**Background**

A mobile network test team keeps thousands of full-size SIM cards and swaps them by hand between its GSM modems. That takes time, and cards get mixed up. The team needs a bench-top SIM card changer: it stores the cards, finds the one asked for, connects it to a modem and puts it away again. About 30 machines a year will be built to order.

**Goals**

- Nominal store of 4,000 cards, less the room that the readers take. With four readers fitted, at least 3,000 cards.
- Four cards connected at once, each to its own GSM modem. A modem can be exchanged from outside without tools.
- Any stored card can be fetched without an operator's help.
- Single cards can be put in and taken out without opening the machine.
- An operator can see from outside how full the store is.
- Control over the site's wireless network, with the status also shown on the machine.

**Constraints**

- Cards: ISO/IEC 7810 ID-1, 85.6 x 54 x 0.76 ± 0.08 mm, 5 g each, with contacts to ISO/IEC 7816-2.
- Space on the bench: 600 x 600 mm and 450 mm high, modems included, supply lead excluded.
- Mass without cards: 15 kg at most. The empty machine is carried by hand.
- Supply: an external 12 V, 60 W unit with a 5.5 x 2.1 mm barrel plug.
- One switch on the machine cuts the power to everything, drives included.
- Accessories connect over RS-485 with a three-way, 3.5 mm pitch plug, 10.5 x 11.1 mm in section.
- Use: indoors, in an office or equipment room.

## Design

**What the cards ask for**

A full store weighs 4,000 x 5 g = 20 kg, but only one 5 g card moves at a time. The hard parts are taking exactly one card 0.68 to 0.84 mm thick, and reaching all the others.

**Where 4,000 cards go**

1. *Stacks, not single slots.* A slot for each card needs about 2 mm of height. Grown to the space limit, a drum takes some 19 banks with 305 mm of lift: 19 x 152 = 2,888 cards, too few. Stacked, 250 cards stand 190 mm high, and sixteen banks hold 4,000. The price is that a buried card must be dug out.

2. *The store stands still.* Turned as a carousel, 20 kg at 0.195 m has 0.76 kg m². Reaching 90°/s in 0.1 s would take 12 N m. A turning mast with its carriage weighs about 2.25 kg. At a mean radius of 0.1 m it needs 0.35 N m, and readers and modems keep fixed wiring.

3. *The diameter follows from the card.* The carried card must clear the lift screw and still turn inside the banks. Pockets therefore run from radius 152 to 238, and the plates measure 500 mm across corners.

4. *Long and short walls alternate.* Two banks' walls, with outer faces 33.5 mm off centre, would meet at 33.5 / tan 11.25° = 168 mm. Long walls start at 154 and short ones at 194. The long ones also guide the neighbour's cards.

**Taking one card**

5. *Rubber tyres roll the card.* Suction would need a pump, a valve and a hose that follows three axes. Two 66 mm tyres on a geared motor draw a card in and push it out again. They press with 0.8 N. At a friction of 0.8 they pull 0.64 N, against about 0.26 N between cards at 0.3. This takes 0.64 x 0.033 = 0.021 N m; the motor gives 0.03 continuously and 0.06 at its peak.

6. *The arm floats.* It rests on the card by its weight, with free play from 3° down to 5° up. The servo only lifts it: 0.8 N x 0.07 m = 0.056 N m, against 0.1 continuously.

7. *Two barriers stop a second card.* The tray's round lip holds the stack back. Behind it, a gate 1.1 mm high passes one card of 0.84 and stops two of 0.68.

8. *The tray needs keels.* With 2.5 N at the nose, 137 mm ahead of its support, a plain 80 x 6 mm acrylic plate sags about 0.5 mm, too much beside a 0.76 mm card. Two keels 12 mm deep make the full section about eight times as stiff.

**Turn, lift and reach**

9. *Turn.* A NEMA 17 stepper of 0.4 N m at 1.5 A runs at 1.0 A. Through 20 and 80 teeth it gives 0.4 / 1.5 x 4 = 1.07 N m at standstill and about 0.7 at speed, against 0.35 plus friction. One station is exactly 50 full steps. A 150 x 100 ring bearing carries the mast, and a flanged ball bearing steadies its top.

10. *Lift.* The carriage weighs 0.75 kg, or 7.4 N. A 0.12 N m stepper, run at 0.45 A instead of its rated 0.6 A, drives a Tr8x2 screw: 2π x 0.09 x 0.3 / 0.002 = 85 N at low speed. Half of that would still do. The screw locks itself, so there is no brake. The head's 2.5 N, at most 160 mm ahead of the rods, loads each ball bushing with 2.5 x 160 / 17 / 2 = 12 N.

11. *Reach.* An acrylic slide runs 100 mm on acetal. A geared stepper of 0.05 N m on a 12.5 mm pinion radius pushes with up to 4 N; friction of the 2.5 N slide and head takes about 0.6 N.

**Connecting to a modem**

12. *Pins rise to the card.* Six sprung probes of 1 N press from below, and a cover above the card takes the 6 N. An M5 screw with 0.8 mm pitch, turned by a stepper at 0.04 N m, lifts with about 2π x 0.04 x 0.2 / 0.0008 = 63 N. The probes are pushed in by 2.5 to 3 of their 4 mm.

13. *A shelf above each reader* recovers storage, and one bank has an entry slot near the top.

14. *Modems plug in from outside*, through a window in the base panel. Each control board has two sockets, for one modem in either.

**Leads that follow the mast**

15. The mast turns 354.7°, and sixteen stations need 337.5°. Three four-core cables can therefore wind round a drum as a clock spring, where endless turning would need twelve slip rings. One cable goes on to the carriage in a hairpin loop. The head's leads hang in a free hoop.

**Making thirty a year**

- Plates, walls and panels: clear acrylic, mostly 6 mm, laser-cut without tooling. Tabs locate them; M3 nuts sit in T-slots. Clear sheet also shows the stacks.
- Outer strips: 3 mm acrylic; all but the front one, with the entry slot, have an engraved line at the full height.
- Slide bed and guides: milled acetal, for dry running.
- Fixed gear: hobbed acrylic. Pinions and rack: acetal with cut teeth.
- Arm plates: 3 mm aluminium, which holds threads in a thin section.
- Pin carriers and cable drum: printed PA12, for their pockets and fins.
- Pivot and pilot pins: turned stainless steel.
- Bought: motors, couplings, bearings, rods, screw, sensors, probes, display and switches.
- Screws into metal on the mast have nylon patches, as liquid lockers craze acrylic.

**Building and servicing it**

1. Fit feet, dowels, fixed panels, ribs, boards and gear seat to the bottom plate.
2. Build the mast. Tighten the carriage's guides on the rods at the bottom of the stroke, and the rods' head screws with the carriage at the top.
3. Lower the mast in and bolt it from below.
4. Lower the deck with its reader drives, then fit the service panels.
5. Stand the long-walled banks in the deck and screw them from below; add the short-walled ones, the lid's switches, the top plate and the lid.
6. Plug in the modems.

For service, the panels in front of the boards and display pull out after two screws.

**Check against the brief**

- *Store:* met. Twelve banks of 250, three shelves of 147 and one of 68 hold 3,509. With cards of 0.84 mm it is still about 3,170. Without readers and entry shelf, sixteen banks hold 4,000.
- *Four cards connected:* met by layout. The card lines are about 300 mm long, with filters and grounds beside the clock; signal quality is to be tested.
- *Modem exchange:* met. Only the plug's contacts hold it.
- *Any card:* met for room, but slowly. The last of 250 needs 249 free places; the other 11 banks and three shelves have 14 x 21 = 294 above their lines. Feeding and separation are to be tested with worn cards.
- *Single cards:* met, through the entry slot of 56 x 3.7 mm.
- *Visible stock:* met, through the clear outer strips.
- *Wireless control and status:* a WiFi controller and a display are fitted; range is to be tested.
- *Card standards:* met for size and thickness. A card can lie 0.5 mm off centre in its 55 mm pocket, which leaves 0.35 of a contact's least half width of 0.85 mm. The play of walls, pins and probes must be added up against that, and the readers' pockets narrowed if it is more.
- *Size:* met. All but the supply plug lies in a 531 mm circle, 399 mm high, within 600 x 600 x 450 mm.
- *Mass:* about 14.3 kg, an estimate to be confirmed by weighing. The lid, of 3 mm acrylic, takes about 0.21 m² x 3.6 kg/m² = 0.76 kg of it, and with the straps, of about 0.2 kg, it comes to about 14.5. The 0.5 kg left would be used up if the machine's 11 kg or so of acrylic were 5% too thick. The limit of 15 kg is therefore not yet sure: thicker batches must be refused, and the machine weighed with lid and straps.
- *Carrying:* to be tested. Lifted empty by its rim, the top plate sees an estimated 15 to 20 MPa, against 70 at break. Loaded, it may reach 46, so the cards come out first. Should someone forget, that is too little margin for brittle acrylic, and the machine may drop. Two carrying straps of 40 mm webbing, to be packed with each machine, must therefore take the load in place of the rim; the model doesn't have them yet. They pass under the bottom plate, clear of the modems, and are gripped above the top one so that the machine can't tip. The lid is lifted off first, so that they don't press on its edge. They come off after the move, as they would hide stacks and hold the lid down. Before release they are to be tested at twice the weight of a full machine, 2 x (14.5 + 17.5) = 64 kg.
- *Supply:* met for voltage and plug. The main fuse is rated at 4 A, below the supply's 5 A, but the fuses of reader bus and carriage alone pass 2.5 + 1 = 3.5 A. Whether 4 A will do isn't shown: the currents of four sending modems and all moving axes must be added up before release.
- *One switch:* met, with a two-pole rocker between jack and main board.
- *RS-485:* met, through a 16 x 15 mm window for the 10.5 x 11.1 mm plug.
- *Indoor use:* nothing is sealed against dust or water, nor need it be in an office. How warm the turn and lift motors make the acrylic that they are screwed to is still to be worked out, and their holding current set to suit.

The top plate has open windows, and the head rises to within 1 mm of it, so a hand could be caught there. A clear lid therefore covers all openings in the top. It lies 4 mm above the plate, too little for a finger, and stands out 10 mm all round to be gripped. Four pegs keep it in place, and whichever way round it lies, two opposite ones each press a switch below the plate. One switch wouldn't do: with the lid tilted by 5° about the peg above it, the far edge is up by 474 x sin 5° = 41 mm, but that peg by less than 0.5. Of two opposite pegs, at least one then rises by 217 x sin 5° = 19 mm. The switches are in series, so either one drops a relay that cuts the supply of all drives. The modems share that supply and go off too. Once the lid is back, the machine moves only after a new command.

Open hazard: the two switches share one relay, and a tilted lid may release only one of them. Should that switch or the relay stick, the drives keep their supply, so the machine must still be switched off before a hand goes in. To close this, the other two pegs need switches as well, on a second relay in series with the first. Neither has been drawn.

design.py (build123d, millimetres) builds the pieces and their assembly, and ends with product, the parts list, where each made piece names the folder of its shop programs. Its other words: bodies: what moves as one, the first standing still; joins: how the copies of a body hold; joints: a tree, each at 0 in the pose drawn; stops: copies that meet at the end of a range; couples: gears, screws, belts and cables; cables: drawn only; order: each copy with the way it comes from, and how far; show: about six seconds of the product at work; carries: the load of its use; yearly: how many are made in a year; spec: the ratings, loads, sizes and flows of such a product; drives: what moves each axis; tools: tool points with their payload. Part 1 of 4:

FILE: design.py
"""SIM card changer: sixteen card banks round a mast that turns, lifts and reaches, with four readers and their modems."""

import math
from functools import cache

from build123d import *


# Sheets, fits and fasteners
SHEET, THIN, THICK = 6, 3, 10  # slots and rebates follow the measured thickness of each batch
TAB, PLAY, PRESS, GLUE_GAP = 10, 0.2, 0.03, 0.03
LEAD_IN, TAB_LEAD = 0.4, 1  # chamfers on seats, pins and tabs
M2_CLEAR, M3_CLEAR, M4_CLEAR, BOARD_HOLE, WASHER_T = 2.4, 3.4, 4.5, 2.7, 0.5  # an M3 screw on acrylic is tightened to 0.15 N m
M3_SINK, M4_HEAD_POCKET = 6.72, (8, 2.5)  # for the heads of ISO 10642 and ISO 7380
TAP_D, TAP_CORE, TAP_CLEAR = 2.5, 2.05, 2.9  # M2.5, so that a sheet gives two diameters of thread
NUT_SEAT, NUT_POCKET, NUT_SLOT = 3, (5.7, 2.6), 7.5
EDGE_TAP, EDGE_DRILL = 6, 7  # in the edge of a plate
PCB, BOARD_SPACER = 1.6, 3
TIE_SIZE, TIE_H = (10, 10, 5), 2.4  # cable tie mount, and the cable's height on it

# Card: ISO 7810 ID-1, with ISO 7816-2 pads
CARD_L, CARD_W, CARD_T, CARD_R = 85.6, 54, 0.76, 3.18
PAD_ROWS, PAD_FIRST, PAD_PITCH = (11.25, 18.87), 20.08, 2.54
STACK_CARDS = 90

# Drum. A bank's frame has x along its radius and y across it; bank 0 faces -y.
BANKS, CORNER_R = 16, 250
STEP = 360 / BANKS
FOOT_H, BASE_H, WALL_H = 3, 50, 321
BASE_Z = FOOT_H + SHEET
DECK_Z = BASE_Z + BASE_H
WALL_Z = DECK_Z + SHEET
TOP_Z = WALL_Z + WALL_H
CORE_R, POCKET_IN, POCKET_OUT, POCKET_W = 153, 152, 238, 55
RIM_R = POCKET_OUT + THIN
WALL_Y = (POCKET_W + SHEET) / 2
LONG_WALL_IN, SHORT_WALL_IN = 154, 194
WALL_TABS, WALL_SCREW_R, ACCESS_D = (204, 224), 170, 8
TOP_SCREW_R, TOP_SCREW_Y = 177, 31  # in the top edge of each long wall, with the washer clear of the loading opening
RIM_SCREW_R, LONG_TOP_TABS = 230, WALL_TABS[:1]  # a second screw, in place of the outer tab, carries the machine when it is lifted by its rim
STRIP_TABS = (79, 240, 345)
LEAST_SLOT = 4.4  # the laser's narrowest in 6 mm sheet, and wider than a strip's tab
FRONT_W, FRONT_TABS, FRONT_TAB = 74, (79, 243, 299), 20
FLOOR_Z, UPPER_Z, ENTRY_Z, ENTRY_H = 111, 253, 313, 3
FLOOR_FLARE, SILL_DROP = 1, 0.7  # a card meets no square edge on its way onto a floor or out of the slot
SHELF_Z = 189  # a stack above each reader, clear of the wheel
FULL_STACK, FILL_LINE = 250, (30, 0.15, 0.3)  # cards; length, width and depth of the engraved line that a bank is loaded to
FILL_Z = FLOOR_Z + FULL_STACK * CARD_T  # the lift goes 21 cards higher: 315 free places in all, enough to dig out any bank's last card
LOAD_IN, LOAD_CORNER = 151, 3
TOP_WINDOW, TOP_WINDOW_CORNER, SPOKES, SPOKE_W, SPOKE_ANGLE = (57, 138), 15, 3, 40, 50
FLOOR_TABS = ((204, TAB), (230, 8))
UPPER_SLOT = 14
CARD_AT = POCKET_OUT - 0.2 - CARD_L / 2
ALL_BANKS = range(BANKS)
LONG_BANKS, SHORT_BANKS = range(1, BANKS, 2), range(0, BANKS, 2)
FRONT_BANK, STACK_BANK, READER_BANKS = 1, 13, (15, 1, 3, 5)
MODEM_BANKS = tuple(k - 1 for k in READER_BANKS)
INLET_BANK, SWITCH_BANK = 12, 13
MAIN_BANK, DISPLAY_BANK = 8, 10
REAR_BANKS = (MAIN_BANK, DISPLAY_BANK)  # both screws of their panels come from above
SERVICE_BANKS = (*MODEM_BANKS, *REAR_BANKS)  # their panels pull out after two screws

# Base
PANEL_W, PANEL_IN = 93, RIM_R - SHEET
PANEL_TAB_Y, PANEL_SCREW_Y = 36, 40
RIB_AT, RIB_W = 171, 30
FOOT_D, FOOT_AT, INNER_FOOT_R = 12, (228, -22), 100
JACK_AT, SWITCH_AT, SWITCH_CUT = (25, 45), (0, 35), (22, 27.6)
SWITCH_LAND, SWITCH_RECESS, RECESS_R = 2, (28, 37), 3  # thins the panel for the switch's catches
DISPLAY_Z, DISPLAY_SIZE, DISPLAY_HOLES, DISPLAY_SPACER = 34, (58, 32), (53, 27), 6
PORT_AT, PORT_CUT = (20, 19), (16, 15)  # for a Phoenix MC 1,5/3-ST-3,5 plug, 10.5 x 11.1

# Boards in the base, each about its own centre
BOARD_Z, BOARD_EDGE_R = BASE_Z + BOARD_SPACER, 234
CONTROL_SIZE, CONTROL_SCREWS = (58, 80), [(x, y) for x in (-24, 24) for y in (-35, 35)]
MAIN_SIZE, MAIN_CORNER, MAIN_SCREWS = (74, 92), 26, [(x, s * y) for x, y in ((-32, 16), (32, 41)) for s in (-1, 1)]
CONTROL_R, MAIN_R = BOARD_EDGE_R - CONTROL_SIZE[0] / 2, BOARD_EDGE_R - MAIN_SIZE[0] / 2
CONTROL_PLUGS = {"bus in": (-24, 18), "bus out": (-24, -18), "motor": (-9, 35), "card": (-24, 0), "fork": (5, 35), "lid": (5, -35)}
MAIN_PLUGS = {"power": (-2, 39), "readers": (-2, -41), "carriage": (-23, 0), "turn": (-13, 21), "lift": (-13, -21), "fork": (-32, 0), "display": (14, 41), "lid": (14, -41)}
SOCKET_Y, SOCKET_MOUTH_R, SOCKET_SIZE, SOCKET_DEPTH = 13.5, 242, (25.4, 8.9, 8.9), 6.4  # 14-pin box header, DIN 41651
SOCKET_Z = BOARD_Z + PCB + SOCKET_SIZE[1] / 2
MODEM_SIZE, MODEM_R, MODEM_Z = (47, 49), 248, 32.5
MODEM_SIDES = (1, -1, -1, -1)  # a board's two sockets are wired alike, and its one modem goes in either
MODEM_PLUG_AT, MODEM_PLUG_L = (0, SOCKET_Z - MODEM_Z), MODEM_R - SOCKET_MOUTH_R + SOCKET_DEPTH
ANTENNA_SIZE, ANTENNA_AT = (15, 15, 15), (0, 17)
ANTENNA_FREE = 5  # no copper lies under the antenna, nor this far beside it
MODEM_PAD_D, MODEM_PADS = 1, [(-21.5, 8 - 2.54 * n) for n in (*range(8), 10, 11)] + [(-21 + 2.54 * n, 23) for n in range(5)] + [(15.5, -18), (21.5, -18), (17.5, -10)]

# Steppers: NEMA 17 face; beam couplings
NEMA_W, NEMA_BOLTS, NEMA_PILOT, NEMA_SHAFT, NEMA_FLAT, NEMA_ROUND, NEMA_TAP = 42.3, 31, 22, 5, 2, 4, 4.5
NEMA_HOLES = [(x * NEMA_BOLTS / 2, y * NEMA_BOLTS / 2) for x in (-1, 1) for y in (-1, 1)]
SHORT_MOTOR, LONG_MOTOR = (28, 20), (40, 24)  # body and shaft lengths
MOTOR_PLUG, MOTOR_PLUG_IN = (6, 16, 6), 4
COUPLING_D, COUPLING_L, COUPLING_SCREW = 19, 25, 4
FORK_SIZE, FORK_BOLTS, FORK_SLOT, FORK_BEAM = (6.3, 24.5, 10.8), 19, 5, 8.2

# Reader, in its bank's frame
READER_R, READER_MOTOR_Z, READER_COUPLING_Z = 211, DECK_Z - THICK, 53
READER_SCREW_Z, READER_SCREW_L, READER_PITCH = 70, 25, 0.8  # M5
GUIDE_PIN_D, GUIDE_PIN_L, GUIDE_PINS = 3, 50, [(217, -17), (217, 17)]  # they move with the carrier, and run in the deck and the probe guide
GUIDE_HOLE = GUIDE_PIN_D + PLAY
PIN_BOARD_Z = 84.5
PIN_TRAVEL = 5
PIN_BOARD_IN, PIN_BOARD_OUT, PIN_BOARD_W = 200, 231, 42
PIN_BOARD_SCREWS, PIN_PLUG = [(204.5, 13), (226.5, -10)], (204, -13)
PROBE_D, PROBE_HOLE, PROBE_BARREL = 1.36, 1.7, 18.5  # P160: 24.5 long when free, stroke 4; soldered with its foot flush with the board
PROBES = [(CARD_AT + CARD_L / 2 - row, CARD_W / 2 - PAD_FIRST - n * PAD_PITCH) for row in PAD_ROWS for n in range(3)]
PROBE_WINDOW = (13, 12)  # no plate touches a probe, also while the bank is lowered
COVER_IN, COVER_TAB_R, CARD_SLOT, COVER_FLARE = 206, 217.5, 1.2, 2  # the slot is set on a gauge as the cover's screw is tightened
COVER_Z, BED_Z, PROBE_GUIDE_Z = FLOOR_Z + CARD_SLOT, FLOOR_Z - SHEET, FLOOR_Z - 2 * SHEET
CARRIER_H = PROBE_GUIDE_Z - PIN_TRAVEL - PIN_BOARD_Z - PCB
PIN_FORK_R, READER_CABLE_HOLE, CABLE_HOLE_D = 186, (174, -16), 10

# Mast. Its frame has the carriage's nose toward -x.
MAST_POSE = -6
TABLE_Z, TABLE_R = 37, 138
TABLE_TOP = TABLE_Z + SHEET
RING_OD, RING_SPLIT, RING_ID, RING_H, RING_BOLTS = 150, 125, 100, 9, (69, 56.5)
RING_Z = TABLE_Z - RING_H - 1
TURN_MODULE, GEAR_TEETH, TURN_TEETH, BACKLASH = 2, 80, 20, 0.1
GEAR_Z, GEAR_BORE, GEAR_PILOT = BASE_Z + THICK, 116, RING_OD + 0.02  # a recess centres the ring bearing
SEAT_OD, SEAT_ID, DOWEL_D, DOWEL_L = 152, 128, 4, 20
BAND_WAY, BAND_ANGLE = (58.5, 63.5), 150  # the cables' channel through the seat
DRUM_Z, DRUM_R, DRUM_WALL, DRUM_FLANGE_R, DRUM_SCREWS = BASE_Z + 0.8, 32, 2, 56.5, [(0, -42), (0, 42)]
DRUM_GAP, DRUM_CLIP, DRUM_CLIP_ANGLE, DRUM_SINK = (44, 20), 3.2, 130, 2.5
TURN_MOTOR_R, TURN_MOTOR_ANGLE = TURN_MODULE * (GEAR_TEETH + TURN_TEETH) / 2, 250
MESH_SETTING = 0.6  # each way: the turn motor is shifted to set the backlash
PINION_HUB, PINION_PLAY, PINION_SCREW_Z, PINION_SCREW_L = (20, 16), 0.03, 10, 8
PINION_Z = TABLE_TOP - NEMA_ROUND - PINION_HUB[1]  # its hub stops where the shaft's flat ends
STOP_R, STOP_D, STOP_L, STOP_POST_ANGLE, STOP_PIN_ANGLE = 130, 6, 24, 135, 213.75
FLAG_D, TURN_FLAG_R, TURN_FLAG_ANGLE, TURN_FORK_ANGLE = 2, 112, 135, 67.5
TURN_FLAG_L, FLAG_L, LIFT_FORK = 28, 18, (-40, -20)
FOOT_SCREWS, MAST_CABLE_HOLE, MAST_CABLE_D, VENT_D = [(36, 0), (-20, 34), (-20, -34)], (-36, 0), 14, 60
ROD_D, ROD_X, ROD_Y = 8, 17.5, 35
RODS = [(ROD_X, -ROD_Y), (ROD_X, ROD_Y)]
MAST_HEAD_GAP, MAST_HEAD_R = 4, 10
MAST_FOOT_Z, MAST_HEAD_Z = TABLE_Z - THICK, TOP_Z - MAST_HEAD_GAP - SHEET
ROD_L, ROD_TAP = MAST_HEAD_Z - TABLE_Z, 10  # M4 in each end
LIFT_COUPLING_Z, LEAD_SCREW_L, LEAD_D, LEAD = 40, 290, 8, 2
LEAD_SCREW_Z = TABLE_Z + SHORT_MOTOR[1]  # it stands on the motor's shaft, so that the coupling bears no weight
PILOT_BEARING, PILOT_FLANGE = (6, 19, 6), (22, 1.5)  # F626: its flange holds it 1.5 clear of the pin's collar
PILOT_Z = TOP_Z + SHEET + PILOT_FLANGE[1] - PILOT_BEARING[2]
PILOT_PIN = ((PILOT_BEARING[0] - GLUE_GAP, SHEET), (9, MAST_HEAD_GAP), (PILOT_BEARING[0] - 0.02, 9))  # diameters and lengths; it enters before the tabs
LIFT_TRAVEL, LIFT_STOP_W = 250, 20

# Carriage, with heights from the plane that the card lies on
CARD_PLANE = 175
NOSE_R, NOSE_W, TRAY_TAIL, TRAY_W, WAIST_W, WAIST = 148.5, 80, 122, 70, 92, (-22, 57)
BED_T, CARD_STOP_X, BED_NOSE_X, CARD_WAY = 3, -56, -142, CARD_W / 2 + 0.4
GATE_X, GATE_H, GATE_LEDGE = (-131, -119), (1.9, 1.1), 3  # mouth and throat: one card of 0.84 passes, two of 0.68 don't
BED_SCREWS = [(-128, -36.2), (-128, 36.2)]
TRAY_TIE, LIP_TIE = (-27, 35), (-125, 0)
KEEL_NOSE, KEEL_H, KEEL_TABS, KEEL_NOTCH = -136, 2 * SHEET, (-110, -50), (12, 5.5)
HEEL_GAP = 0.8  # between keel and bush spacers, which must stay free to follow the rod
BUSH_D, BUSH_L, BUSH_END_PLAY = 15, 17, 0.5  # LM8SUU
BUSH_CLEAR = BUSH_D + 0.8  # guides and spacers hold the bushings; only screws fix them, and these are tightened on the rods
BELLY_H = -SHEET * 3 - THIN
KEEPER_H = BELLY_H + THIN + 2 * (BUSH_L + BUSH_END_PLAY)  # the plates clamp each other, not the bushings
STACK_SCREW_X, STACK_SCREW_Y = 22, 36
STACK_SCREWS = [(ROD_X + x * STACK_SCREW_X, y * STACK_SCREW_Y) for x in (-1, 1) for y in (-1, 1)]
GUIDE_L, GUIDE_LIP, SLIDE_PLAY, SPACER_SIZE = 75, 3, 0.2, (58, 22)
NUT_FLANGE, NUT_BODY, NUT_BOLT_R, NUT_RING_D = (22, 3.5), 10.2, 8, 26  # T8 flange nut
KEEPER_TOP = KEEPER_H + SHEET
LIFT_LOW = TABLE_TOP + THIN - BELLY_H
STACK_SENSOR, CARD_SENSOR_X, SENSOR_EYE = (-110, 11), -68, -20
LIP_SENSOR, LIP_SETBACK = (4.4, 6.1, 4.65), 0.4  # QRD1114: flush with the tray's underside, its face lies 1.35 under the card
LIP_SENSOR_X = LIP_SETBACK + LIP_SENSOR[0] / 2 - NOSE_R
CARRIAGE_BOARD_X, CARRIAGE_BOARD_SIZE, CARRIAGE_BOARD_SCREWS = 91, (60, 66), [(x, y) for x in (-25.5, 25.5) for y in (-28.5, 28.5)]
CARRIAGE_PLUGS = {"fork": (-30, 20.3), "sensors": (-30, 8.3), "arm": (-30, -3.7), "servo": (-30, -12.7), "feed": (-30, -20.7), "bus": (8, 33), "reach": (-8, -33)}

# Slide, rack and pinion
SLIDE_W, SLIDE_NOSE, SLIDE_NECK, SLIDE_TAIL = 50, -84, -30, 134
WING_X, WING_W = (-58, -44), 66  # they ride on the bed's prongs, ahead of the slide's and head's centre of mass
GUIDE_IN, GUIDE_OUT, GUIDE_H = SLIDE_W / 2 - GUIDE_LIP - ROD_Y, WAIST_W / 2 - ROD_Y, KEEPER_H - BED_T
REBATE = (GUIDE_LIP + SLIDE_PLAY, SHEET + 2 * SLIDE_PLAY)
REACH = (-10, 90)
REACH_MODULE, REACH_TEETH, REACH_X, RACK_T = 1, 25, 38, 5
RACK_GAPS, RACK_BACK, RACK_SCREWS = range(-5, 31), 21.5, [(28, 17.7), (77, 17.7), (126, 17.7)]
RACK_H, REACH_PINION_H = BED_T + SHEET, BED_T + SHEET + 0.6
REACH_SHAFT, REACH_FLAT, REACH_BOLTS, REACH_PILOT, REACH_POCKET = 3, 1, 9, 4.2, 17
MAGNET_D, MAGNET_AT = 8, (104, -14)

# Head, arm and wheels
TYRE_D, WHEEL_D, WHEEL_X, WHEEL_Y = 66, 52, -111, 13.5
WHEEL_SPACER = (10, 6.2, 4)
TYRE_BORE, NIP = 50.5, 0.1  # stretched onto the wheel, and pressed onto the card by the arm's weight of 0.8 N
WHEEL_H = CARD_T + TYRE_D / 2 - NIP
WHEEL_HOLES, WHEEL_HOLE_R, WHEEL_HOLE_D = 5, 15.5, 13
PIVOT_X, PIVOT_D, PICK_ANGLE = -41, 4, 8
FLOAT = (-3, 5)  # the horn's free play in its cheek: the tyres follow a card from 3.7 below to 6 above
HORN_HUB, HORN_LEVER, HORN_WASHER = 7, (16, 4), (14, 7.4, 1.5)
ARM_FORK_X = -70
ARM_FLAG = (ARM_FORK_X - WHEEL_X, BED_T + SHEET + FORK_BEAM + FLAG_D / 2 - WHEEL_H)  # it half shades the fork when the tyres stand on one card
ARM_L = PIVOT_X - WHEEL_X
CHEEK_Y = 21
CHEEK_FOOT = BED_T + 0.3  # above the slide's underside, so that the cheeks clear the bed's throat and gate
CHEEK_OUTLINE = [(-132, 17), (-126, 11), (-83, 11), (-81, CHEEK_FOOT), (-31, CHEEK_FOOT), (-31, 67), (-47, 67), (-75, 60), (-132, 60)]
CHEEK_SCREWS, BRIDGE_AT, BRIDGE_W = [(-76, BED_T + SHEET / 2), (-37, BED_T + SHEET / 2)], (-65, 56), 14
WING_TIE, HEAD_CABLE_WAY = (sum(WING_X) / 2, 27), (11, 7)  # the head's leads are tied on the wing, and pass under an arch of the cheek
ARM_TIE = (58.4, -7.5)  # from the wheel's axis: close to the pivot, so that the leads don't weigh on the tyres
TT_SHAFT_L, TT_FLAT_L = 37, 8
TT_W, TT_H, TT_SHAFT, TT_FLATS, TT_BOLTS = 18.8, 22.4, 5.4, 3.7, [(20.3, -8.75), (20.3, 8.75)]
PIVOT_ARM_OUTLINE = [(-10, -14), (28, -14), (36, -20), (46, -20), (ARM_L + 6, -5), (ARM_L + 6, 5), (28, 14), (-10, 14)]
SERVO_ARM_OUTLINE = [(-10, -13), (ARM_L + 10, -13), (ARM_L + 10, 24), (ARM_L - 10, 24), (ARM_L - 20, 14), (-10, 14)]
SERVO_SIZE, SERVO_OFFSET, SERVO_BOLTS, SERVO_EAR = (12.2, 22.8), 5.5, 27.8, 2.5  # MG90S
PIVOT_PIN = ((PIVOT_D - GLUE_GAP, THIN), (7, CHEEK_Y - TT_W / 2 - THIN - 0.6), (PIVOT_D - 0.05, THIN + 0.6))  # diameters and lengths

# Lid. Its pegs stand in every fourth bank's frame, and its switches on the walls of two opposite banks, so that any tilt releases one.
LID_SWITCH_BANKS = (MAIN_BANK, 0)
LID_RIM, LID_PEG, LID_PEG_HOLE, LID_PEG_AT = 10, (6, 16), 7, (214, -38)
LID_PAD_R = 40  # pads on the hub keep the lid from sagging onto the pilot pin
LID_Z = TOP_Z + SHEET + WHEEL_SPACER[2]
LID_SWITCH, LID_SWITCH_Z = (20, 6.4, 10), LID_Z + THIN - LID_PEG[1]
LID_CABLE_HOLE = (MAIN_R + MAIN_PLUGS["lid"][0], MAIN_PLUGS["lid"][1])
LID_SWITCH_AT = (LID_CABLE_HOLE[0], -WALL_Y - (SHEET + LID_SWITCH[1]) / 2)

ON_FLOOR = (Align.CENTER, Align.CENTER, Align.MIN)
HANGING = (Align.CENTER, Align.CENTER, Align.MAX)
FROM_LEFT, FROM_FOOT = (Align.MIN, Align.CENTER), (Align.CENTER, Align.MIN)
UP, DOWN, SIDES = (0, 0, 1), (0, 0, -1), (-1, 1)


# Frames and patterns

def polar(radius, angle):
    return radius * math.cos(math.radians(angle)), radius * math.sin(math.radians(angle))


def bank(k):
    return Rot(0, 0, STEP * k - 90)


def in_banks(banks, points):
    """Points of a bank's frame, repeated for each of the banks."""
    return [tuple((bank(k) * Pos(*p)).position)[:2] for k in banks for p in points]


def shifted(points, x, y=0):
    return [(px + x, py + y) for px, py in points]


def facing(x):
    """Stands a plate up across x, its thickness running outward."""
    return Location(Plane((x, 0, 0), (0, 1, 0), (1, 0, 0)))


def lengthwise(y, thickness):
    """Stands a plate up along x, centred on y."""
    return Location(Plane((0, y + thickness / 2, 0), (1, 0, 0), (0, -1, 0)))


def pointing(point, way):
    return Location(Plane(point, z_dir=way))


def fork_screws(x, y):
    return [(x, y + s * FORK_BOLTS / 2) for s in SIDES]


MAST = Rot(0, 0, MAST_POSE)
CARRIAGE = MAST * Pos(0, 0, CARD_PLANE)
FLIP = Rot(180, 0, 0)
TURN_MOTOR = polar(TURN_MOTOR_R, TURN_MOTOR_ANGLE)
TURN_SEAT = Pos(*TURN_MOTOR) * Rot(0, 0, TURN_MOTOR_ANGLE + 90)  # square to the gear, so that a driver passes its teeth to all four screws
TURN_FORK = Rot(0, 0, TURN_FORK_ANGLE) * Pos(TURN_FLAG_R, 0, BASE_Z) * Rot(0, 0, 90)
BOTTOM_SCREWS = in_banks([k for k in ALL_BANKS if k not in REAR_BANKS], [(POCKET_OUT, -PANEL_SCREW_Y)])
DECK_SCREWS = in_banks(ALL_BANKS, [(POCKET_OUT, -PANEL_SCREW_Y)]) + in_banks(REAR_BANKS, [(POCKET_OUT, PANEL_SCREW_Y)])
WALL_SCREWS = in_banks(LONG_BANKS, [(WALL_SCREW_R, s * WALL_Y) for s in SIDES])
TOP_SCREWS = in_banks(LONG_BANKS, [(r, s * TOP_SCREW_Y) for s in SIDES for r in (TOP_SCREW_R, RIM_SCREW_R)])
LID_PEGS, LID_PADS = in_banks(range(0, BANKS, 4), [LID_PEG_AT]), in_banks(range(0, BANKS, 4), [(LID_PAD_R, 0)])
BASE_BOARD_SCREWS = in_banks(MODEM_BANKS, shifted(CONTROL_SCREWS, CONTROL_R)) + in_banks([MAIN_BANK], shifted(MAIN_SCREWS, MAIN_R))
TURN_FORK_SCREWS = [tuple((TURN_FORK * Pos(*p)).position)[:2] for p in fork_screws(0, 0)]
GEAR_SCREWS = [polar(RING_BOLTS[0], 90 * n) for n in range(4)]
GEAR_RING_SCREWS, GEAR_DOWELS = [[polar(RING_BOLTS[0], angle + 180 * n) for n in range(2)] for angle in (45, 22.5)]
RING_SCREWS = [polar(RING_BOLTS[1], 90 * n) for n in range(4)]
STOP_POST, STOP_PIN, TURN_FLAG = polar(STOP_R, STOP_POST_ANGLE), polar(STOP_R, STOP_PIN_ANGLE), polar(TURN_FLAG_R, TURN_FLAG_ANGLE)
READER_MOTOR_SCREWS = in_banks(READER_BANKS, shifted(NEMA_HOLES, READER_R))
PIN_FORK_SCREWS = in_banks(READER_BANKS, fork_screws(PIN_FORK_R, 0))
GUIDE_PIN_HOLES = in_banks(READER_BANKS, GUIDE_PINS)
PROBES_AT = tuple(sum(v) / len(PROBES) for v in zip(*PROBES))
TABLE_SCREWS, TURN_MOTOR_SCREWS = NEMA_HOLES + FOOT_SCREWS, [tuple((TURN_SEAT * Pos(*p)).position)[:2] for p in NEMA_HOLES]
TABLE_SEATS = [(RODS, ROD_D + 0.02), ([STOP_PIN], STOP_D + GLUE_GAP), ([TURN_FLAG, LIFT_FORK], FLAG_D + GLUE_GAP)]
READER_SCREW_HEIGHTS = [z + SHEET / 2 for z in (PROBE_GUIDE_Z, BED_Z, COVER_Z)]
DISPLAY_SCREWS = [(x * DISPLAY_HOLES[0] / 2, DISPLAY_Z + y * DISPLAY_HOLES[1] / 2) for x in SIDES for y in SIDES]
NUT_SCREWS = [polar(NUT_BOLT_R, 45 + 90 * n) for n in range(4)]
REACH_SCREWS = [(REACH_X, s * REACH_BOLTS / 2) for s in SIDES]
UNDER_TRAY_SCREWS = shifted(CARRIAGE_BOARD_SCREWS, CARRIAGE_BOARD_X) + [STACK_SENSOR, (CARD_SENSOR_X, 0)]
TRAY_TAPS = UNDER_TRAY_SCREWS + fork_screws(*LIFT_FORK) + BED_SCREWS
ARM_FORK_SCREWS = [(ARM_FORK_X + s * FORK_BOLTS / 2, 0) for s in SIDES]
SERVO_SCREWS = [(ARM_L, SERVO_OFFSET + s * SERVO_BOLTS / 2) for s in SIDES]
GUIDE_SCREWS = [(s * STACK_SCREW_X, STACK_SCREW_Y - ROD_Y) for s in SIDES]
# Holes in the edges of plates: (mouth, way in)
PLATE_EDGE_HOLES = [((POCKET_OUT, 0, SHEET / 2), (-1, 0, 0))]
SLIDE_EDGE_HOLES = [((x, s * CHEEK_Y, SHEET / 2), (0, -s, 0)) for s in SIDES for x, _ in CHEEK_SCREWS]
BRIDGE_EDGE_HOLES = [((0, s * CHEEK_Y, SHEET / 2), (0, -s, 0)) for s in SIDES]
MAST_FOOT_R = (RING_ID - PLAY) / 2


# Features that several pieces share

def cut_rectangles(points, width, height):
    with Locations(*points):
        Rectangle(width, height, mode=Mode.SUBTRACT)


def cut_circles(points, diameter):
    with Locations(*points):
        Circle(diameter / 2, mode=Mode.SUBTRACT)


def cut_lead_ins(points, diameter, z, outward=UP):
    """Chamfers the mouths of upright holes in the face at z."""
    with Locations(*[pointing((*p, z), outward) for p in points]):
        Cone(diameter / 2, diameter / 2 + LEAD_IN, LEAD_IN, align=HANGING, mode=Mode.SUBTRACT)


def span(x0, x1, y0, y1):
    """Corners of a rectangle between two x and two y."""
    return (x0, y0), (x1, y0), (x1, y1), (x0, y1)


@cache
def tab():
    """A tab with its lead-in, running +y from the edge."""
    with BuildSketch() as outline:
        Rectangle(TAB, SHEET, align=FROM_FOOT)
        chamfer(outline.vertices().group_by(Axis.Y)[-1], TAB_LEAD)
    return outline.sketch


def add_tabs(rising=(), hanging=()):
    with Locations(*[Pos(*p) for p in rising], *[Pos(*p) * Rot(0, 0, 180) for p in hanging]):
        add(tab())


@cache
def nut_slot():
    """T-slot for an M3 screw and its nut, running +y from the edge."""
    with BuildSketch() as slot:
        Rectangle(M3_CLEAR, NUT_SLOT, align=FROM_FOOT)
        with Locations((0, NUT_SEAT)):
            Rectangle(*NUT_POCKET, align=FROM_FOOT)
    return slot.sketch


@cache
def edge_tap():
    """A blind tapped hole with its core, running +z from the mouth."""
    with BuildPart() as hole:
        Cylinder(TAP_D / 2, EDGE_TAP, align=ON_FLOOR)
        Cylinder(TAP_CORE / 2, EDGE_DRILL, align=ON_FLOOR)
    return hole.part


@cache
def plate_outline():
    with BuildSketch() as outline:
        RegularPolygon(CORNER_R, BANKS, rotation=STEP / 2)
        fillet(outline.vertices(), 3)
    return outline.sketch


@cache
def bank_slots(tabs=WALL_TABS):
    """Slots for the tabs of one bank's walls and outer strip."""
    with BuildSketch() as slots:
        with Locations(*[(r, s * WALL_Y) for r in tabs for s in SIDES]):
            Rectangle(TAB + PLAY, SHEET + PLAY)
        with Locations((RIM_R + (PLAY - LEAST_SLOT) / 2, 0)):
            Rectangle(LEAST_SLOT, TAB + PLAY)
    return slots.sketch


def cut_panel_slots(banks, *tabs):
    """Slots for the base panels' tabs; a service panel's are open to the edge."""
    for k in banks:
        with Locations(*[bank(k) * Pos(PANEL_IN - PLAY / 2, y) for y in tabs]):
            Rectangle(2 * SHEET if k in SERVICE_BANKS else SHEET + PLAY, TAB + PLAY, align=FROM_LEFT, mode=Mode.SUBTRACT)


def gear_outline(module, teeth):
    """Involute spur gear, 20 degrees, with a tooth on +x."""
    pitch, pressure = module * teeth / 2, math.radians(20)
    base, root, tip = pitch * math.cos(pressure), pitch - 1.25 * module, pitch + module
    start = max(base, root)

    def half(radius):
        roll = math.acos(base / max(radius, base))
        return math.degrees((math.pi * module - BACKLASH * module) / (4 * pitch) + math.tan(pressure) - pressure - math.tan(roll) + roll)

    with BuildSketch() as outline:
        with BuildLine():
            for n in range(teeth):
                at = 360 * n / teeth
                for s in SIDES:
                    ThreePointArc(*[polar(r, at + s * half(r)) for r in (start, pitch, tip)])
                    if root < base:
                        Line(polar(root, at + s * half(root)), polar(start, at + s * half(start)))
                RadiusArc(polar(tip, at - half(tip)), polar(tip, at + half(tip)), -tip)
                RadiusArc(polar(root, at + half(root)), polar(root, at + 360 / teeth - half(root)), -root)
        make_face()
    return outline.sketch


def flatted(diameter, flat):
    """A round with one flat, that far from the axis on +x."""
    with BuildSketch() as section:
        Circle(diameter / 2)
        with Locations((flat, 0)):
            Rectangle(diameter, diameter, align=FROM_LEFT, mode=Mode.SUBTRACT)
    return section.sketch


@cache
def wheel_shaft_section():
    with BuildSketch() as section:
        Circle((TT_SHAFT - PRESS) / 2)
        Rectangle(TT_SHAFT, TT_FLATS - PRESS, mode=Mode.INTERSECT)
    return section.sketch


@cache
def pinion_bore():
    return flatted(NEMA_SHAFT + PINION_PLAY, NEMA_FLAT + PINION_PLAY / 2)


# Base and drum

def make_bottom_plate():
    with BuildPart() as plate:
        with BuildSketch():
            add(plate_outline())
            cut_panel_slots(ALL_BANKS, 0, PANEL_TAB_Y)
            with Locations(*[bank(k) for k in LONG_BANKS]):
                cut_rectangles([(RIB_AT, 0)], TAB + PLAY, SHEET + PLAY)
            cut_circles([(0, 0)], VENT_D)
            cut_circles(WALL_SCREWS, ACCESS_D)  # the driver's way to the wall screws
            cut_circles(BOTTOM_SCREWS, M3_CLEAR)
            cut_circles(GEAR_SCREWS, M4_CLEAR)
            cut_circles(BASE_BOARD_SCREWS + TURN_FORK_SCREWS, TAP_D)
            cut_circles([STOP_POST], STOP_D + GLUE_GAP)
            cut_circles(GEAR_DOWELS, DOWEL_D + GLUE_GAP)
        extrude(amount=SHEET)
        cut_lead_ins([STOP_POST], STOP_D + GLUE_GAP, SHEET)
        cut_lead_ins(GEAR_DOWELS, DOWEL_D + GLUE_GAP, SHEET)
    return plate.part


def make_deck():
    with BuildPart() as deck:
        with BuildSketch():
            add(plate_outline())
            cut_circles([(0, 0)], 2 * CORE_R)
            with Locations(*[bank(k) for k in ALL_BANKS]):
                add(bank_slots(), mode=Mode.SUBTRACT)
            cut_panel_slots([k for k in ALL_BANKS if k not in REAR_BANKS], PANEL_TAB_Y)
            with Locations(*[bank(k) for k in LONG_BANKS]):
                cut_rectangles([(RIB_AT, 0)], TAB + PLAY, SHEET + PLAY)
            cut_circles(in_banks(READER_BANKS, [(READER_R, 0)]), NEMA_PILOT + PLAY)
            cut_circles(in_banks(READER_BANKS, [READER_CABLE_HOLE]) + in_banks(LID_SWITCH_BANKS, [LID_CABLE_HOLE]), CABLE_HOLE_D)
            cut_circles(DECK_SCREWS + WALL_SCREWS + READER_MOTOR_SCREWS, M3_CLEAR)
            cut_circles(PIN_FORK_SCREWS, TAP_D)
            cut_circles(GUIDE_PIN_HOLES, GUIDE_HOLE)
        extrude(amount=SHEET)
        cut_lead_ins(GUIDE_PIN_HOLES, GUIDE_HOLE, SHEET)
    return deck.part


@cache
def loading_opening():
    with BuildSketch() as opening:
        Polygon(*span(LOAD_IN, POCKET_OUT, -POCKET_W / 2, POCKET_W / 2), align=None)
        fillet(opening.vertices().group_by(Axis.X)[0], LOAD_CORNER)
    return opening.sketch


@cache
def top_windows():
    """Between hub, spokes and rim. The lid covers them."""
    with BuildSketch() as windows:
        with Locations(Rot(0, 0, SPOKE_ANGLE)):
            Circle(TOP_WINDOW[1])
            Circle(TOP_WINDOW[0], mode=Mode.SUBTRACT)
        with PolarLocations(0, SPOKES, SPOKE_ANGLE):
            Rectangle(CORNER_R, SPOKE_W, align=FROM_LEFT, mode=Mode.SUBTRACT)
        fillet(windows.vertices(), TOP_WINDOW_CORNER)
    return windows.sketch


def make_top_plate():
    with BuildPart() as plate:
        with BuildSketch():
            add(plate_outline())
            for banks, tabs in ((SHORT_BANKS, WALL_TABS), (LONG_BANKS, LONG_TOP_TABS)):
                with Locations(*[bank(k) for k in banks]):
                    add(bank_slots(tabs), mode=Mode.SUBTRACT)
                    add(loading_opening(), mode=Mode.SUBTRACT)
            add(top_windows(), mode=Mode.SUBTRACT)
            cut_circles(TOP_SCREWS, M3_CLEAR)
            cut_circles(LID_PEGS, LID_PEG_HOLE)
            cut_circles([(0, 0)], PILOT_BEARING[1] + GLUE_GAP)  # the bearing slides on its pin, and lifts off with the plate
        extrude(amount=SHEET)
        cut_lead_ins([(0, 0)], PILOT_BEARING[1] + GLUE_GAP, SHEET)
    return plate.part


@cache
def panel_outline(rear=False):
    """A facet of the base: tabs at one end, a screw above and below at the other. A rear one has both screws above."""
    with BuildSketch() as outline:
        Polygon(*span(-PANEL_W / 2, PANEL_W / 2, BASE_Z, DECK_Z), align=None)
        add_tabs([] if rear else [(PANEL_TAB_Y, DECK_Z)], [(0, BASE_Z), (PANEL_TAB_Y, BASE_Z)])
        with Locations(Pos(-PANEL_SCREW_Y, DECK_Z) * Rot(0, 0, 180), Pos(PANEL_SCREW_Y, DECK_Z) * Rot(0, 0, 180) if rear else Pos(-PANEL_SCREW_Y, BASE_Z)):
            add(nut_slot(), mode=Mode.SUBTRACT)
    return outline.sketch


def make_base_panel():
    with BuildPart() as panel:
        extrude(panel_outline(), SHEET)
    return panel.part


def make_modem_panel():
    with BuildPart() as panel:
        with BuildSketch():
            add(panel_outline())
            cut_rectangles([(0, SOCKET_Z)], 2 * SOCKET_Y + SOCKET_SIZE[0] + 1, SOCKET_SIZE[1] + 1)
        extrude(amount=SHEET)
    return panel.part


def make_inlet_panel():
    with BuildPart() as panel:
        with BuildSketch():
            add(panel_outline())
            cut_circles([JACK_AT], 8 + PLAY)  # for the jack's M8 x 1
        extrude(amount=SHEET)
    return panel.part


def make_switch_panel():
    with BuildPart() as panel:
        with BuildSketch():
            add(panel_outline())
            cut_rectangles([SWITCH_AT], *SWITCH_CUT)  # KCD4 cut-out
        extrude(amount=SHEET)
        with BuildSketch():
            with Locations(SWITCH_AT):
                RectangleRounded(*SWITCH_RECESS, RECESS_R)
        extrude(amount=SHEET - SWITCH_LAND, mode=Mode.SUBTRACT)
    return panel.part


def make_display_panel():
    with BuildPart() as panel:
        with BuildSketch():
            add(panel_outline(rear=True))
            cut_circles(DISPLAY_SCREWS, 2)
        extrude(amount=SHEET)
    return panel.part


def make_port_panel():
    with BuildPart() as panel:
        with BuildSketch():
            add(panel_outline(rear=True))
            cut_rectangles([PORT_AT], *PORT_CUT)
        extrude(amount=SHEET)
    return panel.part


def make_lid():
    """Covers all openings in the top plate, and stands out past it to be gripped. Two opposite pegs press the lid switches."""
    with BuildPart() as lid:
        with BuildSketch() as outline:
            RegularPolygon(CORNER_R + LID_RIM, BANKS, rotation=STEP / 2)
            fillet(outline.vertices(), 3)
            cut_circles(LID_PEGS, LID_PEG[0] + GLUE_GAP)
        extrude(amount=THIN)
    return lid.part


def make_deck_rib():
    with BuildPart() as rib:
        with BuildSketch():
            Rectangle(RIB_W, BASE_H)
            add_tabs([(0, BASE_H / 2)], [(0, -BASE_H / 2)])
        extrude(amount=SHEET)
    return rib.part


def wall_outline(inner, outer, top_tabs=WALL_TABS):
    """A bank's side: tabs into deck and top plate, slots for the floor."""
    with BuildSketch() as outline:
        Polygon(*span(inner, outer, WALL_Z, TOP_Z), align=None)
        add_tabs([(r, TOP_Z) for r in top_tabs], [(r, WALL_Z) for r in WALL_TABS])
        for r, length in FLOOR_TABS:
            cut_rectangles([(r, FLOOR_Z - SHEET / 2)], length + PLAY, SHEET + PLAY)
    return outline.sketch


def long_wall_outline(outer):
    """Adds the screws, and the slots for a lower reader, its shelf and an upper reader."""
    with BuildSketch() as outline:
        add(wall_outline(LONG_WALL_IN, outer, LONG_TOP_TABS))
        with Locations(Pos(WALL_SCREW_R, WALL_Z), *[Pos(r, TOP_Z) * Rot(0, 0, 180) for r in (TOP_SCREW_R, RIM_SCREW_R)]):
            add(nut_slot(), mode=Mode.SUBTRACT)
        cut_rectangles([(COVER_TAB_R, z + SHEET / 2) for z in (PROBE_GUIDE_Z, COVER_Z)], TAB + PLAY, SHEET + PLAY)
        for r, length in FLOOR_TABS:
            cut_rectangles([(r, SHELF_Z - SHEET / 2)], length + PLAY, SHEET + PLAY)
        cut_rectangles([(FLOOR_TABS[0][0], UPPER_Z - SHEET / 2)], TAB + PLAY, SHEET + PLAY)
    return outline.sketch


def make_short_wall():
    with BuildPart() as wall:
        with BuildSketch():
            add(wall_outline(SHORT_WALL_IN, RIM_R))
            cut_rectangles([(RIM_R, z) for z in STRIP_TABS], 2 * THIN, TAB + PLAY)
        extrude(amount=SHEET)
    return wall.part


def make_long_wall():
    with BuildPart() as wall:
        with BuildSketch():
            add(long_wall_outline(RIM_R))
            cut_rectangles([(RIM_R, z) for z in STRIP_TABS], 2 * THIN, TAB + PLAY)
        extrude(amount=SHEET)
    return wall.part


def make_front_wall():
    with BuildPart() as wall:
        with BuildSketch():
            add(long_wall_outline(POCKET_OUT))
            with Locations(*[(POCKET_OUT + THIN / 2, z) for z in FRONT_TABS]):
                Rectangle(THIN, FRONT_TAB)
            for r, length in FLOOR_TABS:
                cut_rectangles([(r, ENTRY_Z - SHEET / 2)], length + PLAY, SHEET + PLAY)
        extrude(amount=SHEET)
    return wall.part


def strip_outline(width):
    with BuildSketch() as outline:
        Polygon(*span(-width / 2, width / 2, WALL_Z, TOP_Z), align=None)
        add_tabs([(0, TOP_Z)], [(0, WALL_Z)])
    return outline.sketch


@cache
def side_tabs():
    with BuildSketch() as tabs:
        with Locations(*[(s * WALL_Y, z) for s in SIDES for z in STRIP_TABS]):
            Rectangle(SHEET, TAB)
    return tabs.sketch


def cut_upper_mounts():
    """Two slots and a screw hole that take an upper reader."""
    cut_rectangles([(s * (POCKET_W - UPPER_SLOT) / 2, UPPER_Z - SHEET / 2) for s in SIDES], UPPER_SLOT, SHEET)
    cut_circles([(0, UPPER_Z - SHEET / 2)], TAP_CLEAR)


def cut_fill_line():
    with Locations((0, FILL_Z, THIN)):
        Box(*FILL_LINE, align=HANGING, mode=Mode.SUBTRACT)


def make_outer_strip():
    with BuildPart() as strip:
        with BuildSketch():
            add([strip_outline(POCKET_W), side_tabs()])
            cut_rectangles([(0, FLOOR_Z - SHEET / 2)], TAB + PLAY, SHEET + PLAY)
        extrude(amount=THIN)
        cut_fill_line()
    return strip.part


def make_reader_strip():
    with BuildPart() as strip:
        with BuildSketch():
            add([strip_outline(POCKET_W), side_tabs()])
            cut_upper_mounts()
            cut_circles([(0, z) for z in READER_SCREW_HEIGHTS], TAP_CLEAR)
        extrude(amount=THIN)
        cut_fill_line()
    return strip.part


def make_front_panel():
    with BuildPart() as panel:
        with BuildSketch():
            add(strip_outline(FRONT_W))
            cut_rectangles([(s * WALL_Y, z) for s in SIDES for z in FRONT_TABS], SHEET + PLAY, FRONT_TAB + PLAY)
            cut_upper_mounts()
            cut_circles([(0, z) for z in READER_SCREW_HEIGHTS], TAP_CLEAR)
            cut_rectangles([(0, ENTRY_Z + (ENTRY_H - SILL_DROP) / 2)], POCKET_W + 1, ENTRY_H + SILL_DROP)  # cards go in and out here
            cut_rectangles([(0, ENTRY_Z - SHEET / 2)], TAB + PLAY, SHEET + PLAY)
        extrude(amount=THIN)
    return panel.part


@cache
def floor_outline():
    with BuildSketch() as outline:
        Polygon(*span(POCKET_IN, POCKET_OUT, -POCKET_W / 2, POCKET_W / 2), align=None)
        chamfer(outline.vertices().group_by(Axis.X)[0], LOAD_CORNER)  # they clear the neighbours' long walls
        for r, length in FLOOR_TABS:
            with Locations((r, -WALL_Y), (r, WALL_Y)):
                Rectangle(length, SHEET)
    return outline.sketch


def inner_edge(plate, side):
    """The edge that a card crosses: 0 for the lower one, -1 for the upper."""
    return plate.edges().filter_by(Axis.Y).group_by(Axis.X)[0].sort_by(Axis.Z)[side]


def make_bank_floor():
    with BuildPart() as floor:
        with BuildSketch():
            add(floor_outline())
            with Locations((POCKET_OUT + THIN / 2, 0)):
                Rectangle(THIN, TAB)
        extrude(amount=SHEET)
        chamfer(inner_edge(floor, -1), FLOOR_FLARE)
    return floor.part


def make_reader_shelf():
    with BuildPart() as shelf:
        extrude(floor_outline(), SHEET)
        chamfer(inner_edge(shelf, -1), FLOOR_FLARE)
    return shelf.part


# Reader

def make_reader_bed():
    with BuildPart() as bed:
        with BuildSketch():
            add(floor_outline())
            cut_rectangles([PROBES_AT], *PROBE_WINDOW)
            cut_circles(GUIDE_PINS, LEAST_SLOT)
        extrude(amount=SHEET)
        chamfer(inner_edge(bed, -1), FLOOR_FLARE)
        with Locations(*[pointing(*hole) for hole in PLATE_EDGE_HOLES]):
            add(edge_tap(), mode=Mode.SUBTRACT)
    return bed.part


@cache
def cover_outline():
    with BuildSketch() as outline:
        Polygon(*span(COVER_IN, POCKET_OUT, -POCKET_W / 2, POCKET_W / 2), align=None)
        with Locations((COVER_TAB_R, -WALL_Y), (COVER_TAB_R, WALL_Y)):
            Rectangle(TAB, SHEET)
    return outline.sketch


def make_reader_cover():
    with BuildPart() as cover:
        extrude(cover_outline(), SHEET)
        chamfer(inner_edge(cover, 0), COVER_FLARE)  # the card's way in
        with Locations(*[pointing(*hole) for hole in PLATE_EDGE_HOLES]):
            add(edge_tap(), mode=Mode.SUBTRACT)
    return cover.part


def make_probe_guide():
    with BuildPart() as guide:
        with BuildSketch():
            add(cover_outline())
            cut_rectangles([PROBES_AT], *PROBE_WINDOW)
            cut_circles(GUIDE_PINS, GUIDE_HOLE)
        extrude(amount=SHEET)
        cut_lead_ins(GUIDE_PINS, GUIDE_HOLE, 0, DOWN)
        with Locations(*[pointing(*hole) for hole in PLATE_EDGE_HOLES]):
            add(edge_tap(), mode=Mode.SUBTRACT)
    return guide.part


def make_motor_spacer():
    with BuildPart() as spacer:
        with BuildSketch():
            RectangleRounded(NEMA_W, NEMA_W, 4)
            cut_circles([(0, 0)], NEMA_PILOT + PLAY)
            cut_circles(NEMA_HOLES, M3_CLEAR)
            cut_circles(shifted(GUIDE_PINS, -READER_R), GUIDE_PIN_D + 1)
        extrude(amount=THICK)
    return spacer.part


@cache
def pin_board_outline():
    with BuildSketch() as outline:
        with Locations(((PIN_BOARD_IN + PIN_BOARD_OUT) / 2, 0)):
            RectangleRounded(PIN_BOARD_OUT - PIN_BOARD_IN, PIN_BOARD_W, 2)
    return outline.sketch


def make_pin_board():
    with BuildPart() as board:
        with BuildSketch():
            add(pin_board_outline())
            cut_circles([(READER_R, 0)], 6.2)
            cut_circles(GUIDE_PINS, GUIDE_PIN_D + 1)
            cut_circles(PIN_BOARD_SCREWS, M2_CLEAR)
            cut_circles(PROBES, PROBE_D + 0.1)
        extrude(amount=PCB)
    return board.part


def make_pin_carrier():
    """Holds the nut and the guide pins, which are bonded in a jig, and steadies the probes. Its leg lands on the deck, and its fin dips into the fork."""
    flange, drop = 2, PIN_BOARD_Z + PCB - WALL_Z
    with BuildPart() as carrier:
        with BuildSketch(Plane.XY.offset(CARRIER_H - flange)):
            add(pin_board_outline())
        extrude(amount=flange)
        with BuildSketch():
            Polygon(*span(PIN_BOARD_IN, READER_R + 6.5, -16, 16), align=None)
            with Locations(*GUIDE_PINS, *PIN_BOARD_SCREWS):
                Circle(3.5)
        extrude(amount=CARRIER_H)
        with BuildSketch(Plane.XZ):
            Polygon(*span(PIN_FORK_R - 3, PIN_BOARD_IN, 0, CARRIER_H - flange), align=None)
            Polygon(*span(PIN_FORK_R + 6, PIN_FORK_R + 11, -drop, 0), align=None)
        extrude(amount=2, both=True)
        with BuildSketch(Plane.XZ):
            Polygon(*span(PIN_FORK_R - 3, PIN_FORK_R + 3, FORK_BEAM - 1.5 - drop, 0), align=None)
        extrude(amount=0.9, both=True)
        with BuildSketch():
            with Locations((READER_R, 0)):
                RegularPolygon(4.25, 6, major_radius=False, rotation=30)  # an ISO 4032 M5 nut floats here
        extrude(amount=5, mode=Mode.SUBTRACT)
        with BuildSketch():
            for points, diameter in (([(READER_R, 0)], 6.2), (GUIDE_PINS, GUIDE_HOLE), (PROBES, PROBE_HOLE), (PIN_BOARD_SCREWS, 1.7)):
                with Locations(*points):
                    Circle(diameter / 2)
        extrude(amount=CARRIER_H, mode=Mode.SUBTRACT)
    return carrier.part


# Boards

def make_control_board():
    with BuildPart() as board:
        with BuildSketch():
            RectangleRounded(*CONTROL_SIZE, 2)
            cut_circles(CONTROL_SCREWS, BOARD_HOLE)
        extrude(amount=PCB)
    return board.part


def make_main_board():
    with BuildPart() as board:
        with BuildSketch() as outline:
            Rectangle(*MAIN_SIZE)
            chamfer(outline.vertices().group_by(Axis.X)[0], MAIN_CORNER)
            cut_circles(MAIN_SCREWS, BOARD_HOLE)
        extrude(amount=PCB)
    return board.part


def make_modem_board():
    with BuildPart() as board:
        with BuildSketch():
            RectangleRounded(*MODEM_SIZE, 2)
            cut_circles(MODEM_PADS, MODEM_PAD_D)
        extrude(amount=PCB)
    return board.part


def make_carriage_board():
    with BuildPart() as board:
        with BuildSketch():
            RectangleRounded(*CARRIAGE_BOARD_SIZE, 2)
            cut_circles(CARRIAGE_BOARD_SCREWS, BOARD_HOLE)
        extrude(amount=PCB)
    return board.part


# Mast

def make_gear_seat():
    """Carries the fixed gear, and is the outer wall of the cables' clock spring."""
    with BuildPart() as seat:
        with BuildSketch() as outline:
            with Locations(Rot(0, 0, BAND_ANGLE - 30)):
                Circle(SEAT_OD / 2)
                Circle(SEAT_ID / 2, mode=Mode.SUBTRACT)
            with Locations(Rot(0, 0, BAND_ANGLE)):
                Polygon(*span(*BAND_WAY, -SEAT_OD / 2, 0), align=None, mode=Mode.SUBTRACT)
            fillet(outline.vertices(), 1)
            cut_circles(GEAR_SCREWS, M4_CLEAR)
            cut_circles(GEAR_DOWELS, DOWEL_D + PLAY)
        extrude(amount=THICK)
    return seat.part

def make_cable_drum():
    """Core and lid of the clock spring, round the lift motor. The cables are tied in its clip, and leave through its gap."""
    lid, top = GEAR_Z - DRUM_Z, MAST_FOOT_Z - DRUM_Z
    with BuildPart() as drum:
        with BuildSketch():
            Circle(DRUM_R)
            with Locations(Rot(0, 0, DRUM_CLIP_ANGLE) * Pos(DRUM_R + DRUM_CLIP + DRUM_WALL / 2, 0)):
                SlotOverall(6, DRUM_WALL, rotation=90)
        extrude(amount=lid)
        with Locations((0, 0, lid)):
            Cylinder(DRUM_FLANGE_R, DRUM_WALL, align=ON_FLOOR)
            with Locations(*DRUM_SCREWS):
                Cylinder(5.5, top - lid, align=ON_FLOOR)
        with BuildSketch():
            Circle(DRUM_R - DRUM_WALL)
            Polygon(*span(-DRUM_GAP[0], 0, -DRUM_GAP[1] / 2, DRUM_GAP[1] / 2), align=None)
        extrude(amount=top, mode=Mode.SUBTRACT)
        with Locations(*[pointing((*p, lid), DOWN) for p in DRUM_SCREWS]):
            CounterBoreHole(M3_CLEAR / 2, 3.2, DRUM_SINK)
    return drum.part


def make_fixed_gear():
    with BuildPart() as gear:
        with BuildSketch():
            add(gear_outline(TURN_MODULE, GEAR_TEETH))
            cut_circles([(0, 0)], GEAR_BORE)
            cut_circles(GEAR_SCREWS, M4_CLEAR)
            cut_circles(GEAR_DOWELS, DOWEL_D + GLUE_GAP)
        extrude(amount=THICK)
        with Locations((0, 0, RING_Z - GEAR_Z)):
            Cylinder(GEAR_PILOT / 2, THICK, align=ON_FLOOR, mode=Mode.SUBTRACT)
        cut_lead_ins([(0, 0)], GEAR_PILOT, THICK)
        cut_lead_ins(GEAR_DOWELS, DOWEL_D + GLUE_GAP, 0, DOWN)
        with Locations(*[pointing((*p, 0), DOWN) for p in GEAR_RING_SCREWS]):
            CounterBoreHole(M4_CLEAR / 2, M4_HEAD_POCKET[0] / 2, M4_HEAD_POCKET[1])
    return gear.part


def make_turn_pinion():
    with BuildPart() as pinion:
        extrude(gear_outline(TURN_MODULE, TURN_TEETH), SHEET)
        Cylinder(PINION_HUB[0] / 2, PINION_HUB[1], align=ON_FLOOR)
        chamfer(pinion.faces().sort_by(Axis.Z)[-1].edges(), LEAD_IN)
        extrude(pinion_bore(), PINION_HUB[1], mode=Mode.SUBTRACT)
        with Locations(pointing((0, 0, PINION_SCREW_Z), (1, 0, 0))):
            Cylinder(2, PINION_HUB[0], align=ON_FLOOR, mode=Mode.SUBTRACT)
    return pinion.part


def make_turntable():
    with BuildPart() as table:
        with BuildSketch():
            Circle(TABLE_R)
            cut_circles([(0, 0)], NEMA_PILOT + PLAY)
            with Locations(TURN_MOTOR):
                SlotCenterToCenter(2 * MESH_SETTING, NEMA_PILOT + PLAY, rotation=TURN_MOTOR_ANGLE, mode=Mode.SUBTRACT)
            cut_circles([MAST_CABLE_HOLE], MAST_CABLE_D)
            cut_circles(TABLE_SCREWS, M3_CLEAR)
            cut_circles(RING_SCREWS + TURN_MOTOR_SCREWS, M4_CLEAR)
            for points, diameter in TABLE_SEATS:
                cut_circles(points, diameter)
        extrude(amount=SHEET)
        for points, diameter in TABLE_SEATS:
            cut_lead_ins(points, diameter, SHEET)
    return table.part


def make_mast_foot():
    """Centres the turntable in the ring bearing, and carries the rods."""
    with BuildPart() as foot:
        with BuildSketch():
            Circle(MAST_FOOT_R)
            RectangleRounded(NEMA_W + 1.7, NEMA_W + 1.7, 3, mode=Mode.SUBTRACT)
            cut_circles([MAST_CABLE_HOLE], MAST_CABLE_D)
            cut_circles(FOOT_SCREWS + DRUM_SCREWS, 3)
            cut_circles(RODS, M4_CLEAR)
        extrude(amount=THICK)
    return foot.part


def make_mast_head():
    with BuildPart() as head:
        with BuildSketch() as outline:
            Polygon((ROD_X + MAST_HEAD_R, -ROD_Y - MAST_HEAD_R), (ROD_X + MAST_HEAD_R, ROD_Y + MAST_HEAD_R), (ROD_X - MAST_HEAD_R, ROD_Y + MAST_HEAD_R),
                    (-MAST_HEAD_R, MAST_HEAD_R), (-MAST_HEAD_R, -MAST_HEAD_R), (ROD_X - MAST_HEAD_R, -ROD_Y - MAST_HEAD_R), align=None)
            fillet(outline.vertices(), 5)
            cut_rectangles([(ROD_X, 0)], SHEET + PLAY, TAB + PLAY)
            cut_circles(RODS, M4_CLEAR)
            cut_circles([(0, 0)], PILOT_BEARING[0])
        extrude(amount=SHEET)
    return head.part


def make_lift_stop():
    with BuildPart() as stop:
        with BuildSketch():
            Polygon(*span(-LIFT_STOP_W / 2, LIFT_STOP_W / 2, LIFT_LOW + LIFT_TRAVEL + KEEPER_TOP - MAST_HEAD_Z, 0), align=None)
            Rectangle(TAB, SHEET, align=FROM_FOOT)
        extrude(amount=SHEET)
    return stop.part


def stepped_pin(steps):
    """A spigot to bond in, a collar and a journal."""
    with BuildPart() as pin:
        z = 0
        for diameter, length in steps:
            with Locations((0, 0, z)):
                Cylinder(diameter / 2, length, align=ON_FLOOR)
            z += length
        ends = pin.edges().filter_by(GeomType.CIRCLE).group_by(Axis.Z)
        chamfer(ends[0] + ends[-1], LEAD_IN)
    return pin.part


def make_pilot_pin():
    return stepped_pin(PILOT_PIN)


def make_pivot_pin():
    return stepped_pin(PIVOT_PIN)


def make_stop_ring():
    with BuildPart() as ring:
        Cylinder(ROD_D, THIN, align=ON_FLOOR)
        Hole((ROD_D + PLAY) / 2)
    return ring.part


# Carriage

def make_tray():
    """Carries the card. Its round lip holds the stack's second card back, and a notch in the lip takes the lip sensor."""
    with BuildPart() as tray:
        with BuildSketch() as outline:
            Polygon(*span(-NOSE_R - 1, WAIST[0], -NOSE_W / 2, NOSE_W / 2), align=None)
            Polygon(*span(*WAIST, -WAIST_W / 2, WAIST_W / 2), align=None)
            Polygon(*span(WAIST[1], TRAY_TAIL, -TRAY_W / 2, TRAY_W / 2), align=None)
            Circle(NOSE_R, mode=Mode.INTERSECT)
            fillet(outline.vertices(), 2.5)
            cut_rectangles([(x, s * NOSE_W / 2) for x in KEEL_TABS for s in SIDES], TAB + PLAY, 2 * SHEET)
            cut_circles([(0, 0)], COUPLING_D + 2)
            cut_rectangles([(CARD_SENSOR_X + SENSOR_EYE, 0)], 8, 12)
            cut_rectangles([(LIP_SENSOR_X - LIP_SENSOR[0] / 2, 0)], 2 * LIP_SENSOR[0], LIP_SENSOR[1] + PLAY)
            cut_circles(RODS, BUSH_CLEAR)
            cut_circles(STACK_SCREWS, M3_CLEAR)
            cut_circles(TRAY_TAPS, TAP_D)
        extrude(amount=SHEET)
    return tray.part


def make_tray_keel():
    """Stiffens the tray's nose. Its heel rests on the belly plate, clear of the bush spacers, and the tie of the head's leads stands in its notch."""
    heel = ROD_X - SPACER_SIZE[0] / 2 - HEEL_GAP
    with BuildPart() as keel:
        with BuildSketch():
            Polygon((KEEL_NOSE, 0), (KEEL_NOSE, -THIN), (KEEL_NOSE + KEEL_H, -KEEL_H), (heel, -KEEL_H), (heel, 0), align=None)
            add_tabs([(x, 0) for x in KEEL_TABS])
            with Locations((TRAY_TIE[0], 0)):
                RectangleRounded(KEEL_NOTCH[0], 2 * KEEL_NOTCH[1], 1.5, mode=Mode.SUBTRACT)
        extrude(amount=SHEET)
    return keel.part
